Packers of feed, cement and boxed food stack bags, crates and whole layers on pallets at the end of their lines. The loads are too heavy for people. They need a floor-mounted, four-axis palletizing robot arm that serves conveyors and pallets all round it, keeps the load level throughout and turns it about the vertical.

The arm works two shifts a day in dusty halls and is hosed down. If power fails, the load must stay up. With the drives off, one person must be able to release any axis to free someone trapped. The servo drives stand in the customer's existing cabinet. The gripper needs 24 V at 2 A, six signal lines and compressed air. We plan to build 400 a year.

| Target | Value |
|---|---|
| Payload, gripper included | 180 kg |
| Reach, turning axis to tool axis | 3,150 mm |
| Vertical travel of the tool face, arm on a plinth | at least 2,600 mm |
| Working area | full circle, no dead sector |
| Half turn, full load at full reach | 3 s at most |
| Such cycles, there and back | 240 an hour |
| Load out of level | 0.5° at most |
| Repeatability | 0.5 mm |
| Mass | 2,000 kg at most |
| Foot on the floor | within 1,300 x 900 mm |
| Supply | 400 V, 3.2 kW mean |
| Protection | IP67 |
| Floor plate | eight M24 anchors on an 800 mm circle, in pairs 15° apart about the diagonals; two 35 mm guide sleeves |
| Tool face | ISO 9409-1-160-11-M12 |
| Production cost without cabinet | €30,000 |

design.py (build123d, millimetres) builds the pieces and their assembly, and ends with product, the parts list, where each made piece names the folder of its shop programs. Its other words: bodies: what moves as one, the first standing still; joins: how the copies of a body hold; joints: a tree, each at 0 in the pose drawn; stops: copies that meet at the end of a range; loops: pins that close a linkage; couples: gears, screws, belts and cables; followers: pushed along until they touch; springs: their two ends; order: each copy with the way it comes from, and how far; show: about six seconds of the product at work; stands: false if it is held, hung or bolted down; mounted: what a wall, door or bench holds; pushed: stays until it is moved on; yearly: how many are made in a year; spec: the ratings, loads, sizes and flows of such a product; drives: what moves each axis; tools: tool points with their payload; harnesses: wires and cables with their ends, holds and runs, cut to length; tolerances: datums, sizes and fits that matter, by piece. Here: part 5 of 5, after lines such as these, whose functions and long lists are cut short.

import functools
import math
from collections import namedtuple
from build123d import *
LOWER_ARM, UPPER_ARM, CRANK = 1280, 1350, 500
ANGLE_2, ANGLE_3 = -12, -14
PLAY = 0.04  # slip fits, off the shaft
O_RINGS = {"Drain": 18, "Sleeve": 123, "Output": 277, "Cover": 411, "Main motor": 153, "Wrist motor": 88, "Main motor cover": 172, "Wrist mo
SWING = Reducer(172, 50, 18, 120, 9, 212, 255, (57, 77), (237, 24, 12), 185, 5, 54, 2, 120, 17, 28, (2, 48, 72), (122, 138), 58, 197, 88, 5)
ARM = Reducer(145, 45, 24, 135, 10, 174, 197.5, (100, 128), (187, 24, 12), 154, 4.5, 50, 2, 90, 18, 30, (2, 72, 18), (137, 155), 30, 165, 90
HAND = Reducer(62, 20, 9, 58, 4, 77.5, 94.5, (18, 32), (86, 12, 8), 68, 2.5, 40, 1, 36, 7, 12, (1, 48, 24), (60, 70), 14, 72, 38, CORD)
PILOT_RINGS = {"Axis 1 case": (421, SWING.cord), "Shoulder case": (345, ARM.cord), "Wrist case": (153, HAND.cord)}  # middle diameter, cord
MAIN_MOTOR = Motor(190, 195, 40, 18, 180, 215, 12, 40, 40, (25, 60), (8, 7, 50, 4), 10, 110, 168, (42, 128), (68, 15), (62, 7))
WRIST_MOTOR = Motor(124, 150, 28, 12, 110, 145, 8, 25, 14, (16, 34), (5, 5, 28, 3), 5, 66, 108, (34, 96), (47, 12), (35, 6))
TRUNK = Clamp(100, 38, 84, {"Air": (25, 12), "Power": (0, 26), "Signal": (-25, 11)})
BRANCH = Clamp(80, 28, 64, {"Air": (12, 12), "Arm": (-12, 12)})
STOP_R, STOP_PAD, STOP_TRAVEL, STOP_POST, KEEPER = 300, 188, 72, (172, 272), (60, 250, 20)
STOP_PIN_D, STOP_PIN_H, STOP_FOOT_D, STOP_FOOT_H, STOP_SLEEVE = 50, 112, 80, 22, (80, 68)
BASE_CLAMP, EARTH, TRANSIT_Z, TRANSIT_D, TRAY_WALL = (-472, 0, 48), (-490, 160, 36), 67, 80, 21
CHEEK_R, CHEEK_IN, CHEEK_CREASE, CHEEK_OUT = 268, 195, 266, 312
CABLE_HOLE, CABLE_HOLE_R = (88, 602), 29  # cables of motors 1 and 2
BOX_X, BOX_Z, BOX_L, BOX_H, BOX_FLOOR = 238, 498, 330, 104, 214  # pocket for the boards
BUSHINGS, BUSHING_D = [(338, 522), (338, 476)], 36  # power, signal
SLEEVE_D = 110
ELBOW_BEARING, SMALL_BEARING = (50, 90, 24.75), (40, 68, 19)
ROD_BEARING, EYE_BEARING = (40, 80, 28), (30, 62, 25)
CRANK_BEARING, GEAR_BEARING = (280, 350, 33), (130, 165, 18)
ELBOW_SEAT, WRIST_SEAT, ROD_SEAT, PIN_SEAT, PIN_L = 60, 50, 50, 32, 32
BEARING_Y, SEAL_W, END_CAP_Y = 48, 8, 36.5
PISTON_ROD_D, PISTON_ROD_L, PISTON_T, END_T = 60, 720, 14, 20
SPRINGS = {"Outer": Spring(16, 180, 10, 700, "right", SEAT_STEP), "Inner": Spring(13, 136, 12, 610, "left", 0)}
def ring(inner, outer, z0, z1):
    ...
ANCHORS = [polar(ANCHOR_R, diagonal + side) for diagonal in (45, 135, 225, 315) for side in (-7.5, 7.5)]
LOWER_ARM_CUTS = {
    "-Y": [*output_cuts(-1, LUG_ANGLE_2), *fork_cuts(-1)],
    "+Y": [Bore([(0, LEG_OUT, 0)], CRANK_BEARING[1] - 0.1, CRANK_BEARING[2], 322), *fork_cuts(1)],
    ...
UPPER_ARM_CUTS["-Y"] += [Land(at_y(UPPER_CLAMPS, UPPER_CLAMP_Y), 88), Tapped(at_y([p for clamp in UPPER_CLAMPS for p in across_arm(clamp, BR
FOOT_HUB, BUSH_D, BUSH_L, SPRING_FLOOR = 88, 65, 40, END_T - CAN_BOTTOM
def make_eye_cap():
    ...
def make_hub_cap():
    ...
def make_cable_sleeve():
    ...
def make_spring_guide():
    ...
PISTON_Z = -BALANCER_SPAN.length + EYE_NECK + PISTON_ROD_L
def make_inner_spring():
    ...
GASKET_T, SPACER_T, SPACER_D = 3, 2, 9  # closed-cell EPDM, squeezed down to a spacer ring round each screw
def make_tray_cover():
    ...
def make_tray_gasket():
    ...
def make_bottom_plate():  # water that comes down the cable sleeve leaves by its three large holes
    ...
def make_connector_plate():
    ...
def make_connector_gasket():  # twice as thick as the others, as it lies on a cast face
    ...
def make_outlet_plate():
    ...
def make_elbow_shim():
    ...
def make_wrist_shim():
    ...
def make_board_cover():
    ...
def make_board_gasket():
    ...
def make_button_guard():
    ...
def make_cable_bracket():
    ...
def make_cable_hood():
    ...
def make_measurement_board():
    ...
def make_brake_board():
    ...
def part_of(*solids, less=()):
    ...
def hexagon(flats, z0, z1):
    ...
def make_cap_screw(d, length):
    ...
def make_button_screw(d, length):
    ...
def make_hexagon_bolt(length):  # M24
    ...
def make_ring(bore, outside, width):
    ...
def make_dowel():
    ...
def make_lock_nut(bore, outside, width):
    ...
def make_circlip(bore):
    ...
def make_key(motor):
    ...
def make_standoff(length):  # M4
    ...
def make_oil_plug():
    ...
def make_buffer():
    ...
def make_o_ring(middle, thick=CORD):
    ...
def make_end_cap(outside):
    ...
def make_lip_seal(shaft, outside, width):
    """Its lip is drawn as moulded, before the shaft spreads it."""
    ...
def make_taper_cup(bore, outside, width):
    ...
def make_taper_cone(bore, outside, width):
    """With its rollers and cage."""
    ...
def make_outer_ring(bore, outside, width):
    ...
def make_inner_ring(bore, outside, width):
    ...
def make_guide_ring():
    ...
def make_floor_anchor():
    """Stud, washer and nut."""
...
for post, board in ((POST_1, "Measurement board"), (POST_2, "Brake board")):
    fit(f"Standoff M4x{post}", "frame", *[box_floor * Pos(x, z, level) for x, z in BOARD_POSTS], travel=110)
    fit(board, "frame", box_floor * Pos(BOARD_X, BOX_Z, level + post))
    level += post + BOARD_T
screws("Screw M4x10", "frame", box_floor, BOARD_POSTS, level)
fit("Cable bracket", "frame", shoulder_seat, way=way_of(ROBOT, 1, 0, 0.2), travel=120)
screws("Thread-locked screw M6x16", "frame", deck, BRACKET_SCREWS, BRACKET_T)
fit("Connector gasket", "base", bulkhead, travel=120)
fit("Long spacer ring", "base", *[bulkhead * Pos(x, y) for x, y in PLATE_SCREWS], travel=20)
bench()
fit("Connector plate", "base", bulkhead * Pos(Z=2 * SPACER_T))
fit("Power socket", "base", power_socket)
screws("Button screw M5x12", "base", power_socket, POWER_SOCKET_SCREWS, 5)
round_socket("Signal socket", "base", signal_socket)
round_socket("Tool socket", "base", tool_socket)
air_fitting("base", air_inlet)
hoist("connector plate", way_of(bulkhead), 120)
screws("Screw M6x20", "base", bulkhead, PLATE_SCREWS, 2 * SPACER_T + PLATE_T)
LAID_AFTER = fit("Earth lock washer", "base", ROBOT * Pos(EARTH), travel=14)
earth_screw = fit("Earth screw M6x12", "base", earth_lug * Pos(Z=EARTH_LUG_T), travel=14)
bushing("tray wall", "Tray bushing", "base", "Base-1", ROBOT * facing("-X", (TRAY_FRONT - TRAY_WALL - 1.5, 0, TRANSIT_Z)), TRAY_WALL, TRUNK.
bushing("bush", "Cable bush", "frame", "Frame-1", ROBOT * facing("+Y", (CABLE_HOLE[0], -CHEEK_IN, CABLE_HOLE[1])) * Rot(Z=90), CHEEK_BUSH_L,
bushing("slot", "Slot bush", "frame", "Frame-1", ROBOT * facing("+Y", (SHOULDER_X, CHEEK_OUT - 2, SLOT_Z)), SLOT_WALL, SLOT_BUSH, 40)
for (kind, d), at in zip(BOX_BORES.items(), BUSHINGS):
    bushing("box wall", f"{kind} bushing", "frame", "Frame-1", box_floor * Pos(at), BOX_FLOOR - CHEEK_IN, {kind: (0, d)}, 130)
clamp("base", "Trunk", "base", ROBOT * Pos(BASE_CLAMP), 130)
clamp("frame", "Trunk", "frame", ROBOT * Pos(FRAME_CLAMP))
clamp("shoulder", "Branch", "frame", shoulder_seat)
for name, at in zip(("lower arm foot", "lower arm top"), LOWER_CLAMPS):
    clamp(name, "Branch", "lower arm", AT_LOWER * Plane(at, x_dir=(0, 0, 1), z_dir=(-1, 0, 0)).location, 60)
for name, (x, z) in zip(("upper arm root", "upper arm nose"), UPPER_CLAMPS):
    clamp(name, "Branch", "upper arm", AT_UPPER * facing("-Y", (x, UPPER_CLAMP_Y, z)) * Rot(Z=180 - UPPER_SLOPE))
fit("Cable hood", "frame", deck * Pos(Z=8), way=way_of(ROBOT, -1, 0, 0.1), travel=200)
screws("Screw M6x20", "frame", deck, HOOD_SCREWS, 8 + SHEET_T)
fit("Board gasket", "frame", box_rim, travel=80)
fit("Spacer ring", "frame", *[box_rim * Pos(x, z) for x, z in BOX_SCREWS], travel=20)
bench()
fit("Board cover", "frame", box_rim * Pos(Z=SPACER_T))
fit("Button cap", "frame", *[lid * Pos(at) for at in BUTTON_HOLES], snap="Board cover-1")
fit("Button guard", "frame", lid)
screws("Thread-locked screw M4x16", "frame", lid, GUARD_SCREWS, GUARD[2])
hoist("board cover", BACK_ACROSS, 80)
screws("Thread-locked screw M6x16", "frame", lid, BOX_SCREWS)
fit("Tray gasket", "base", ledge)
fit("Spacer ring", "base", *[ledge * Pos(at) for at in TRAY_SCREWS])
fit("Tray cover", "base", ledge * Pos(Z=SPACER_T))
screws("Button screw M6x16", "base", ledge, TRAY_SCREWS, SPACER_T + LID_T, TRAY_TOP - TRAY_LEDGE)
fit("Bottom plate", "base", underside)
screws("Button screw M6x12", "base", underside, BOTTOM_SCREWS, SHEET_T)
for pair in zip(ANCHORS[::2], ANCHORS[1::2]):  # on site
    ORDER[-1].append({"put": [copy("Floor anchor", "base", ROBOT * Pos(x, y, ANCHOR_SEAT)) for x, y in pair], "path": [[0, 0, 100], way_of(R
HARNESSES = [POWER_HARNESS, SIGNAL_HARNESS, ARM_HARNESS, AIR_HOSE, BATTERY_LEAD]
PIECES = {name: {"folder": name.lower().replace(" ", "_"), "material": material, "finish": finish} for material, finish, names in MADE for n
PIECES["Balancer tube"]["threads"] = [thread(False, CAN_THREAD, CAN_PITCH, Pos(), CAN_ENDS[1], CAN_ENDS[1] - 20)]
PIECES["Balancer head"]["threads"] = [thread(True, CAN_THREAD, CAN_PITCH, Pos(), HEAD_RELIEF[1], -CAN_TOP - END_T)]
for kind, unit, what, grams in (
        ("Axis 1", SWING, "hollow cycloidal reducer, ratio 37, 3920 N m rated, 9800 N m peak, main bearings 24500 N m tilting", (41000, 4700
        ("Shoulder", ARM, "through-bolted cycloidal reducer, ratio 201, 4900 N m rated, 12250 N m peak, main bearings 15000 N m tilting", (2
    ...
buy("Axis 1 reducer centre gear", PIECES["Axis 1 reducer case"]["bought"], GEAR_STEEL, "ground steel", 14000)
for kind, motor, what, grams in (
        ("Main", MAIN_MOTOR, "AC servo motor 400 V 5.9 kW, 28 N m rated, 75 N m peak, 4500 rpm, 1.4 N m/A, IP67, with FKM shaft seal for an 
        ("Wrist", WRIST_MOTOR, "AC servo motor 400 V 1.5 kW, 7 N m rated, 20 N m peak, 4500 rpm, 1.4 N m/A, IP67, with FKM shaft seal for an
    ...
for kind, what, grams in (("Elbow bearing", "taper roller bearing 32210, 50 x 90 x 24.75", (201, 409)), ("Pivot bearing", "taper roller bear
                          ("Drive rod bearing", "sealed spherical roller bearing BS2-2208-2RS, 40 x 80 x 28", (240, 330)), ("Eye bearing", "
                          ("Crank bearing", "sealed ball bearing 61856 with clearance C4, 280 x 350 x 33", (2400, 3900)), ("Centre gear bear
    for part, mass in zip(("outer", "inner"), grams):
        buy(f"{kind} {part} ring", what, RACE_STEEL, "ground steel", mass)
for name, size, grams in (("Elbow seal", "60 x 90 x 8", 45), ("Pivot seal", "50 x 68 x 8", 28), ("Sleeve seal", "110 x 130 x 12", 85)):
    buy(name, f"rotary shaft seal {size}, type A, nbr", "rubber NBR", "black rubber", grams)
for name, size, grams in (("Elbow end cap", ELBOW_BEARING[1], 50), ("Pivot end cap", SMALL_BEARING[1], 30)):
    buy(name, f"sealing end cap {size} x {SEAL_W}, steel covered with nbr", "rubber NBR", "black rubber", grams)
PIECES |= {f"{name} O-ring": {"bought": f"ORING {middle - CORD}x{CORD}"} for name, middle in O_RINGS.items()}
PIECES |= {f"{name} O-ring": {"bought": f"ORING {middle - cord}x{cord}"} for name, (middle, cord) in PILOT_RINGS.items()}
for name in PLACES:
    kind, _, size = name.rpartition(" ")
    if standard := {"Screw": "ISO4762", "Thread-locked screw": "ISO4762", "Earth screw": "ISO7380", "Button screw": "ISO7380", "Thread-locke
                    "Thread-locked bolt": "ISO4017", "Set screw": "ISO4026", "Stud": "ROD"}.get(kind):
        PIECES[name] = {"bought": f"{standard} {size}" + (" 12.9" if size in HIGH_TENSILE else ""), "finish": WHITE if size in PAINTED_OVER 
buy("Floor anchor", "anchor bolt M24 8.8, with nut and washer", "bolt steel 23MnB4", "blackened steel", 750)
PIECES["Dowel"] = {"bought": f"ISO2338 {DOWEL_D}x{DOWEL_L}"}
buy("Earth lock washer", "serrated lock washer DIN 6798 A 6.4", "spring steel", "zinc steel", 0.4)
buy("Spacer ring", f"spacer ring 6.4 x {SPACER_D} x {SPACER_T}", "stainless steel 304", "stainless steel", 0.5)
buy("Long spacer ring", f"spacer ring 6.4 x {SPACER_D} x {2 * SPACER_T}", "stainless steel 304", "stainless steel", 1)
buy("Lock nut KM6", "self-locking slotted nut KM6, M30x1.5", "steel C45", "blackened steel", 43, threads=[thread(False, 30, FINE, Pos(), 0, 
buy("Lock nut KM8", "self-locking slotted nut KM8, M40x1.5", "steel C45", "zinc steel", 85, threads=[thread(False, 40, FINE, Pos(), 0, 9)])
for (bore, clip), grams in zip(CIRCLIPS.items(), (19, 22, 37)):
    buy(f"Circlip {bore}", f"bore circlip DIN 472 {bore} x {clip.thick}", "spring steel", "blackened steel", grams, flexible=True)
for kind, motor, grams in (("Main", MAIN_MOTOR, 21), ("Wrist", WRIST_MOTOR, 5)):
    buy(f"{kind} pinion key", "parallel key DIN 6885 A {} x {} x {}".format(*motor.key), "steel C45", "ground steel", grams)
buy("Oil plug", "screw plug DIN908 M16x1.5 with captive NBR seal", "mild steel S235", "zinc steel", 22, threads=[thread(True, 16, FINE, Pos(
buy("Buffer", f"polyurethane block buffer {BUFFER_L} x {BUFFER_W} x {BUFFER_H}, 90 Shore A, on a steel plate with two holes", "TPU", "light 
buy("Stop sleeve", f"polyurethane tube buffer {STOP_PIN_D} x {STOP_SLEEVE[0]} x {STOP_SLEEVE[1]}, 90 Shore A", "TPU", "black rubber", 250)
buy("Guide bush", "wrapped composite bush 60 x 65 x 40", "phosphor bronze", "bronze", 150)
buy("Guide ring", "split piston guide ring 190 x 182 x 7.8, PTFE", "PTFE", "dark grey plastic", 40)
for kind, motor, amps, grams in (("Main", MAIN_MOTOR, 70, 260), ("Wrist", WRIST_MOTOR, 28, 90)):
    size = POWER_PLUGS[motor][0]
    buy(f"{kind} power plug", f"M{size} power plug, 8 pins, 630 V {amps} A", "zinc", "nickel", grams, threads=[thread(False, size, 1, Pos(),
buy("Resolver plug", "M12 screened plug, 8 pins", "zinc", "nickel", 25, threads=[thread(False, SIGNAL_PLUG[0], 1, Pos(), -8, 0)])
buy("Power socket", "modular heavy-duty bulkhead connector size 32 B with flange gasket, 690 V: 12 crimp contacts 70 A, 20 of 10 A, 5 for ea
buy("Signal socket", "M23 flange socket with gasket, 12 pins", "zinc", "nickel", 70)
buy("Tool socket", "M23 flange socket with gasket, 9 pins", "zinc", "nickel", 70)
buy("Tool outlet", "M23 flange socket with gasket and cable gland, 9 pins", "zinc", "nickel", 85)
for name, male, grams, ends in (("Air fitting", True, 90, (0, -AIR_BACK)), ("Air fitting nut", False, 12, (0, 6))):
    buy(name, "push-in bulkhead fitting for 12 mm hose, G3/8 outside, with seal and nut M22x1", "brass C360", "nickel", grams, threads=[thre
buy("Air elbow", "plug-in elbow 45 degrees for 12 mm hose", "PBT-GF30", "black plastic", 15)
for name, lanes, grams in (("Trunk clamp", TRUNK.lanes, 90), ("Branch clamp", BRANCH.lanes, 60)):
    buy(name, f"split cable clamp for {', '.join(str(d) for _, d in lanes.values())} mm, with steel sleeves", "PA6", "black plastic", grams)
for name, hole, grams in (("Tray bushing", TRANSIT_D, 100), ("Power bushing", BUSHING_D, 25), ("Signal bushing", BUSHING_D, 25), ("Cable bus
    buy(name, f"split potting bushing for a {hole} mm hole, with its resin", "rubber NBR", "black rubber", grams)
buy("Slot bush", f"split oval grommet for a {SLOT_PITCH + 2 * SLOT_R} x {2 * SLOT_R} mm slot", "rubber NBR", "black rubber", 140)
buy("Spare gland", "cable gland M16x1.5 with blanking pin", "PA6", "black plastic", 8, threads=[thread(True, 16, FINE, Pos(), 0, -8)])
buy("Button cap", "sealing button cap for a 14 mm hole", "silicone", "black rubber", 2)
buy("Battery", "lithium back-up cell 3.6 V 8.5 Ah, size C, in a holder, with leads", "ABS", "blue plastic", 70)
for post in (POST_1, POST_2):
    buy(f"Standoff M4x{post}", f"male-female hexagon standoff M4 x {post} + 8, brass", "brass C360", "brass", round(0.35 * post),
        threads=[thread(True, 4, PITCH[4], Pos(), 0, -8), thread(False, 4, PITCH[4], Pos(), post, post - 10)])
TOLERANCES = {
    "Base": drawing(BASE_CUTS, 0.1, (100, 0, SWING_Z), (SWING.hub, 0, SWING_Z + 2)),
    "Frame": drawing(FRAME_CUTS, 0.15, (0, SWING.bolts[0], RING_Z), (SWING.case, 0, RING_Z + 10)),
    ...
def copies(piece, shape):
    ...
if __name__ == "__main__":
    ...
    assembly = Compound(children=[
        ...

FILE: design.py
        *copies("Inner spring", make_inner_spring()),  # Inner spring
        *copies("Spring guide", make_spring_guide()),  # Spring guide
        *copies("Eye cap", make_eye_cap()),  # Eye cap
        *copies("Hub cap", make_hub_cap()),  # Hub cap
        *copies("Cable sleeve", make_cable_sleeve()),  # Cable sleeve
        *copies("Tray cover", make_tray_cover()),  # Tray cover
        *copies("Board cover", make_board_cover()),  # Board cover
        *copies("Bottom plate", make_bottom_plate()),  # Bottom plate
        *copies("Connector plate", make_connector_plate()),  # Connector plate
        *copies("Cable bracket", make_cable_bracket()),  # Cable bracket
        *copies("Cable hood", make_cable_hood()),  # Cable hood
        *copies("Outlet plate", make_outlet_plate()),  # Outlet plate
        *copies("Button guard", make_button_guard()),  # Button guard
        *copies("Elbow shim", make_elbow_shim()),  # Elbow shim
        *copies("Wrist shim", make_wrist_shim()),  # Wrist shim
        *copies("Board gasket", make_board_gasket()),  # Board gasket
        *copies("Tray gasket", make_tray_gasket()),  # Tray gasket
        *copies("Connector gasket", make_connector_gasket()),  # Connector gasket
        *copies("Measurement board", make_measurement_board()),  # Measurement board
        *copies("Brake board", make_brake_board()),  # Brake board
        *copies("Axis 1 reducer case", make_reducer_case(SWING)),  # Axis 1 reducer case
        *copies("Axis 1 reducer carrier", make_reducer_carrier(SWING)),  # Axis 1 reducer carrier
        *copies("Axis 1 reducer crankshaft", make_reducer_crankshaft(SWING)),  # Axis 1 reducer crankshaft
        *copies("Axis 1 reducer disc", make_reducer_disc(SWING)),  # Axis 1 reducer disc
        *copies("Axis 1 reducer main bearing", make_main_bearing(SWING)),  # Axis 1 reducer main bearing
        *copies("Axis 1 reducer seal", make_output_seal(SWING)),  # Axis 1 reducer seal
        *copies("Shoulder reducer case", make_reducer_case(ARM)),  # Shoulder reducer case
        *copies("Shoulder reducer carrier", make_reducer_carrier(ARM)),  # Shoulder reducer carrier
        *copies("Shoulder reducer crankshaft", make_reducer_crankshaft(ARM)),  # Shoulder reducer crankshaft
        *copies("Shoulder reducer disc", make_reducer_disc(ARM)),  # Shoulder reducer disc
        *copies("Shoulder reducer main bearing", make_main_bearing(ARM)),  # Shoulder reducer main bearing
        *copies("Shoulder reducer seal", make_output_seal(ARM)),  # Shoulder reducer seal
        *copies("Wrist reducer case", make_reducer_case(HAND)),  # Wrist reducer case
        *copies("Wrist reducer carrier", make_reducer_carrier(HAND)),  # Wrist reducer carrier
        *copies("Wrist reducer crankshaft", make_reducer_crankshaft(HAND)),  # Wrist reducer crankshaft
        *copies("Wrist reducer disc", make_reducer_disc(HAND)),  # Wrist reducer disc
        *copies("Wrist reducer main bearing", make_main_bearing(HAND)),  # Wrist reducer main bearing
        *copies("Wrist reducer seal", make_output_seal(HAND)),  # Wrist reducer seal
        *copies("Axis 1 reducer centre gear", make_centre_gear()),  # Axis 1 reducer centre gear
        *copies("Main motor housing", make_motor_housing(MAIN_MOTOR)),  # Main motor housing
        *copies("Main motor stator", make_motor_stator(MAIN_MOTOR)),  # Main motor stator
        *copies("Main motor rotor", make_motor_rotor(MAIN_MOTOR)),  # Main motor rotor
        *copies("Main motor brake", make_motor_brake(MAIN_MOTOR)),  # Main motor brake
        *copies("Main motor bearing", make_motor_bearing(MAIN_MOTOR)),  # Main motor bearing
        *copies("Main motor resolver", make_motor_resolver()),  # Main motor resolver
        *copies("Main motor seal", make_motor_seal(MAIN_MOTOR)),  # Main motor seal
        *copies("Wrist motor housing", make_motor_housing(WRIST_MOTOR)),  # Wrist motor housing
        *copies("Wrist motor stator", make_motor_stator(WRIST_MOTOR)),  # Wrist motor stator
        *copies("Wrist motor rotor", make_motor_rotor(WRIST_MOTOR)),  # Wrist motor rotor
        *copies("Wrist motor brake", make_motor_brake(WRIST_MOTOR)),  # Wrist motor brake
        *copies("Wrist motor bearing", make_motor_bearing(WRIST_MOTOR)),  # Wrist motor bearing
        *copies("Wrist motor resolver", make_motor_resolver()),  # Wrist motor resolver
        *copies("Wrist motor seal", make_motor_seal(WRIST_MOTOR)),  # Wrist motor seal
        *copies("Elbow bearing outer ring", make_taper_cup(*ELBOW_BEARING)),  # Elbow bearing outer ring
        *copies("Elbow bearing inner ring", make_taper_cone(*ELBOW_BEARING)),  # Elbow bearing inner ring
        *copies("Pivot bearing outer ring", make_taper_cup(*SMALL_BEARING)),  # Pivot bearing outer ring
        *copies("Pivot bearing inner ring", make_taper_cone(*SMALL_BEARING)),  # Pivot bearing inner ring
        *copies("Drive rod bearing outer ring", make_outer_ring(*ROD_BEARING)),  # Drive rod bearing outer ring
        *copies("Drive rod bearing inner ring", make_inner_ring(*ROD_BEARING)),  # Drive rod bearing inner ring
        *copies("Eye bearing outer ring", make_outer_ring(*EYE_BEARING)),  # Eye bearing outer ring
        *copies("Eye bearing inner ring", make_inner_ring(*EYE_BEARING)),  # Eye bearing inner ring
        *copies("Crank bearing outer ring", make_outer_ring(*CRANK_BEARING)),  # Crank bearing outer ring
        *copies("Crank bearing inner ring", make_inner_ring(*CRANK_BEARING)),  # Crank bearing inner ring
        *copies("Centre gear bearing outer ring", make_outer_ring(*GEAR_BEARING)),  # Centre gear bearing outer ring
        *copies("Centre gear bearing inner ring", make_inner_ring(*GEAR_BEARING)),  # Centre gear bearing inner ring
        *copies("Elbow seal", make_lip_seal(ELBOW_SEAT - PLAY, ELBOW_BEARING[1], SEAL_W)),  # Elbow seal
        *copies("Pivot seal", make_lip_seal(WRIST_SEAT - PLAY, SMALL_BEARING[1], SEAL_W)),  # Pivot seal
        *copies("Sleeve seal", make_lip_seal(SLEEVE_D - PLAY, 130, 12)),  # Sleeve seal
        *copies("Elbow end cap", make_end_cap(ELBOW_BEARING[1])),  # Elbow end cap
        *copies("Pivot end cap", make_end_cap(SMALL_BEARING[1])),  # Pivot end cap
        *copies("Drain O-ring", make_o_ring(O_RINGS["Drain"])),  # Drain O-ring
        *copies("Sleeve O-ring", make_o_ring(O_RINGS["Sleeve"])),  # Sleeve O-ring
        *copies("Output O-ring", make_o_ring(O_RINGS["Output"])),  # Output O-ring
        *copies("Cover O-ring", make_o_ring(O_RINGS["Cover"])),  # Cover O-ring
        *copies("Main motor O-ring", make_o_ring(O_RINGS["Main motor"])),  # Main motor O-ring
        *copies("Wrist motor O-ring", make_o_ring(O_RINGS["Wrist motor"])),  # Wrist motor O-ring
        *copies("Main motor cover O-ring", make_o_ring(O_RINGS["Main motor cover"])),  # Main motor cover O-ring
        *copies("Wrist motor cover O-ring", make_o_ring(O_RINGS["Wrist motor cover"])),  # Wrist motor cover O-ring
        *copies("Axis 1 case O-ring", make_o_ring(*PILOT_RINGS["Axis 1 case"])),  # Axis 1 case O-ring
        *copies("Shoulder case O-ring", make_o_ring(*PILOT_RINGS["Shoulder case"])),  # Shoulder case O-ring
        *copies("Wrist case O-ring", make_o_ring(*PILOT_RINGS["Wrist case"])),  # Wrist case O-ring
        *copies("Screw M8x30", make_cap_screw(8, 30)),  # Screw M8x30
        *copies("Screw M16x50", make_cap_screw(16, 50)),  # Screw M16x50
        *copies("Screw M16x45", make_cap_screw(16, 45)),  # Screw M16x45
        *copies("Screw M12x35", make_cap_screw(12, 35)),  # Screw M12x35
        *copies("Thread-locked screw M8x35", make_cap_screw(8, 35)),  # Thread-locked screw M8x35
        *copies("Screw M12x40", make_cap_screw(12, 40)),  # Screw M12x40
        *copies("Screw M6x20", make_cap_screw(6, 20)),  # Screw M6x20
        *copies("Button screw M6x40", make_button_screw(6, 40)),  # Button screw M6x40
        *copies("Button screw M6x50", make_button_screw(6, 50)),  # Button screw M6x50
        *copies("Button screw M6x16", make_button_screw(6, 16)),  # Button screw M6x16
        *copies("Thread-locked screw M6x16", make_cap_screw(6, 16)),  # Thread-locked screw M6x16
        *copies("Screw M12x50", make_cap_screw(12, 50)),  # Screw M12x50
        *copies("Thread-locked screw M12x160", make_cap_screw(12, 160)),  # Thread-locked screw M12x160
        *copies("Thread-locked screw M4x16", make_cap_screw(4, 16)),  # Thread-locked screw M4x16
        *copies("Set screw M12x16", part_of(ring(0, 6, -16, 0), less=[hexagon(6, -6, 0)])),  # Set screw M12x16
        *copies("Screw M10x30", make_cap_screw(10, 30)),  # Screw M10x30
        *copies("Thread-locked screw M10x110", make_cap_screw(10, 110)),  # Thread-locked screw M10x110
        *copies("Screw M5x30", make_cap_screw(5, 30)),  # Screw M5x30
        *copies("Screw M8x25", make_cap_screw(8, 25)),  # Screw M8x25
        *copies("Thread-locked screw M8x20", make_cap_screw(8, 20)),  # Thread-locked screw M8x20
        *copies("Thread-locked button screw M8x20", make_button_screw(8, 20)),  # Thread-locked button screw M8x20
        *copies("Thread-locked screw M5x60", make_cap_screw(5, 60)),  # Thread-locked screw M5x60
        *copies("Button screw M5x12", make_button_screw(5, 12)),  # Button screw M5x12
        *copies("Thread-locked bolt M24x45", make_hexagon_bolt(45)),  # Thread-locked bolt M24x45
        *copies("Stud M24x60", part_of(ring(0, 12, -60, 0))),  # Stud M24x60
        *copies("Screw M4x10", make_cap_screw(4, 10)),  # Screw M4x10
        *copies("Button screw M6x12", make_button_screw(6, 12)),  # Button screw M6x12
        *copies("Earth screw M6x12", make_button_screw(6, 12)),  # Earth screw M6x12
        *copies("Floor anchor", make_floor_anchor()),  # Floor anchor
        *copies("Dowel", make_dowel()),  # Dowel
        *copies("Earth lock washer", make_ring(6.4, 11, EARTH_WASHER_T)),  # Earth lock washer
        *copies("Spacer ring", make_ring(6.4, SPACER_D, SPACER_T)),  # Spacer ring
        *copies("Long spacer ring", make_ring(6.4, SPACER_D, 2 * SPACER_T)),  # Long spacer ring

        *copies("Lock nut KM6", make_lock_nut(30, 45, 7)),  # Lock nut KM6
        *copies("Lock nut KM8", make_lock_nut(40, 58, 9)),  # Lock nut KM8
        *copies("Circlip 68", make_circlip(68)),  # Circlip 68
        *copies("Circlip 80", make_circlip(80)),  # Circlip 80
        *copies("Circlip 90", make_circlip(90)),  # Circlip 90
        *copies("Main pinion key", make_key(MAIN_MOTOR)),  # Main pinion key
        *copies("Wrist pinion key", make_key(WRIST_MOTOR)),  # Wrist pinion key
        *copies("Oil plug", make_oil_plug()),  # Oil plug
        *copies("Buffer", make_buffer()),  # Buffer
        *copies("Stop sleeve", make_ring(STOP_PIN_D, *STOP_SLEEVE)),  # Stop sleeve
        *copies("Guide bush", make_ring(PISTON_ROD_D + 0.06, 65, 40)),  # Guide bush
        *copies("Guide ring", make_guide_ring()),  # Guide ring
        *copies("Main power plug", make_plug(*POWER_PLUGS[MAIN_MOTOR])),  # Main power plug
        *copies("Wrist power plug", make_plug(*POWER_PLUGS[WRIST_MOTOR])),  # Wrist power plug
        *copies("Resolver plug", make_plug(*SIGNAL_PLUG)),  # Resolver plug
        *copies("Power socket", make_power_socket()),  # Power socket
        *copies("Signal socket", make_round_socket()),  # Signal socket
        *copies("Tool socket", make_round_socket()),  # Tool socket
        *copies("Tool outlet", make_round_socket()),  # Tool outlet
        *copies("Air fitting", make_air_fitting()),  # Air fitting
        *copies("Air elbow", make_air_elbow()),  # Air elbow
        *copies("Air fitting nut", part_of(hexagon(27, 0, 6), less=[ring(0, 11, 0, 6)])),  # Air fitting nut
        *copies("Trunk clamp", make_cable_clamp(TRUNK)),  # Trunk clamp
        *copies("Branch clamp", make_cable_clamp(BRANCH)),  # Branch clamp
        *copies("Power bushing", make_bushing(BUSHING_D, BOX_FLOOR - CHEEK_IN, [(0, BOX_BORES["Power"])])),  # Power bushing
        *copies("Signal bushing", make_bushing(BUSHING_D, BOX_FLOOR - CHEEK_IN, [(0, BOX_BORES["Signal"])])),  # Signal bushing
        *copies("Tray bushing", make_bushing(TRANSIT_D, TRAY_WALL, TRUNK.lanes.values())),  # Tray bushing
        *copies("Cable bush", make_bushing(2 * CABLE_HOLE_R, CHEEK_BUSH_L, CHEEK_BUSH.values())),  # Cable bush
        *copies("Slot bush", make_slot_bush()),  # Slot bush
        *copies("Spare gland", make_spare_gland()),  # Spare gland
        *copies("Button cap", make_button_cap()),  # Button cap
        *copies("Battery", make_battery()),  # Battery
        *copies("Standoff M4x50", make_standoff(50)),  # Standoff M4x50
        *copies("Standoff M4x30", make_standoff(30)),  # Standoff M4x30
    ])


def pose(axis_1, axis_2, axis_3, axis_4, seconds):
    return {"move": {"axis 1": axis_1, "axis 2": axis_2 - ANGLE_2, "axis 3": axis_3 - ANGLE_3, "axis 4": axis_4}, "seconds": seconds}


product = {
    "name": "Four-axis palletizing robot arm, 180 kg, 3.15 m",
    "yearly": 400,
    "pieces": PIECES,
    "bodies": BODIES,
    "joins": JOINS,
    "joints": JOINTS,
    "couples": COUPLES,
    "loops": [{"between": bodies, "at": point(link, 0, 0, z), "axis": ACROSS} for bodies, link, z in (
        (["drive rod", "upper arm"], AT_DRIVE_ROD, LOWER_ARM), (["rear rod", "triangle"], AT_REAR_ROD, LOWER_ARM),
        (["upper rod", "wrist"], AT_UPPER_ROD, UPPER_ARM), (["piston", "frame"], AT_PISTON_EYE, 0))],
    "followers": [{"joint": "stop pin", "between": ["Stop sleeve-1", "Stop dog-1"], "pushed": True}],
    "stops": [{"joint": "stop pin", "at": side * STOP_TRAVEL, "between": ["Stop pin-1", "Base-1"]} for side in (-1, 1)],
    "springs": [{"copy": f"{which} spring-1", "from": ["balancer", point(AT_BALANCER, 0, 0, SPRING_FLOOR - spring.sunk)], "to": ["piston", point(AT_BALANCER, 0, 0, PISTON_Z + spring.sunk)]}
                for which, spring in SPRINGS.items()],
    # Motor torque x ratio x 0.85, or the reducer's rating where that is less, rounded down. The speed is the top of a move; the rated torque holds at a cycle's mean speed, up to 60 degrees a second.
    "drives": [{"joint": axis, "by": DRIVEN_BY[axis], "rated": rated, "peak": peak, "speed": speed, "brake": True}
               for axis, rated, peak, speed in (("axis 1", 3900, 9800, 130), ("axis 2", 4750, 12000, 130), ("axis 3", 4750, 12000, 130), ("axis 4", 480, 1300, 300))],
    "tools": [{"on": "Tool flange-1", "at": point(AT_TOOL), "payload_kg": 180}],
    "harnesses": HARNESSES,
    "tolerances": TOLERANCES,
    "order": ORDER[0],
    "show": [pose(-60, 30, 45, -150, 1.3), pose(-60, 5, 10, -150, 0.7), pose(120, 25, 10, 150, 1.7), pose(120, 58, 60, 150, 0.8), pose(120, 20, 5, 150, 0.7), pose(0, ANGLE_2, ANGLE_3, 0, 1.3)],
    "stands": False,
    "mounted": [*[f"Floor anchor-{k + 1}" for k in range(len(ANCHORS))], "Base-1"],
    # Gearboxes, motors, bearings, the board pocket and the tray are sealed; the cable ways between them hold no terminals, and drain.
    "spec": {"grams": 1650000, "volts": 400, "watts": 3200, "ip": 67, "mates": [["Tool flange-1", "PCD 160"]]},
}
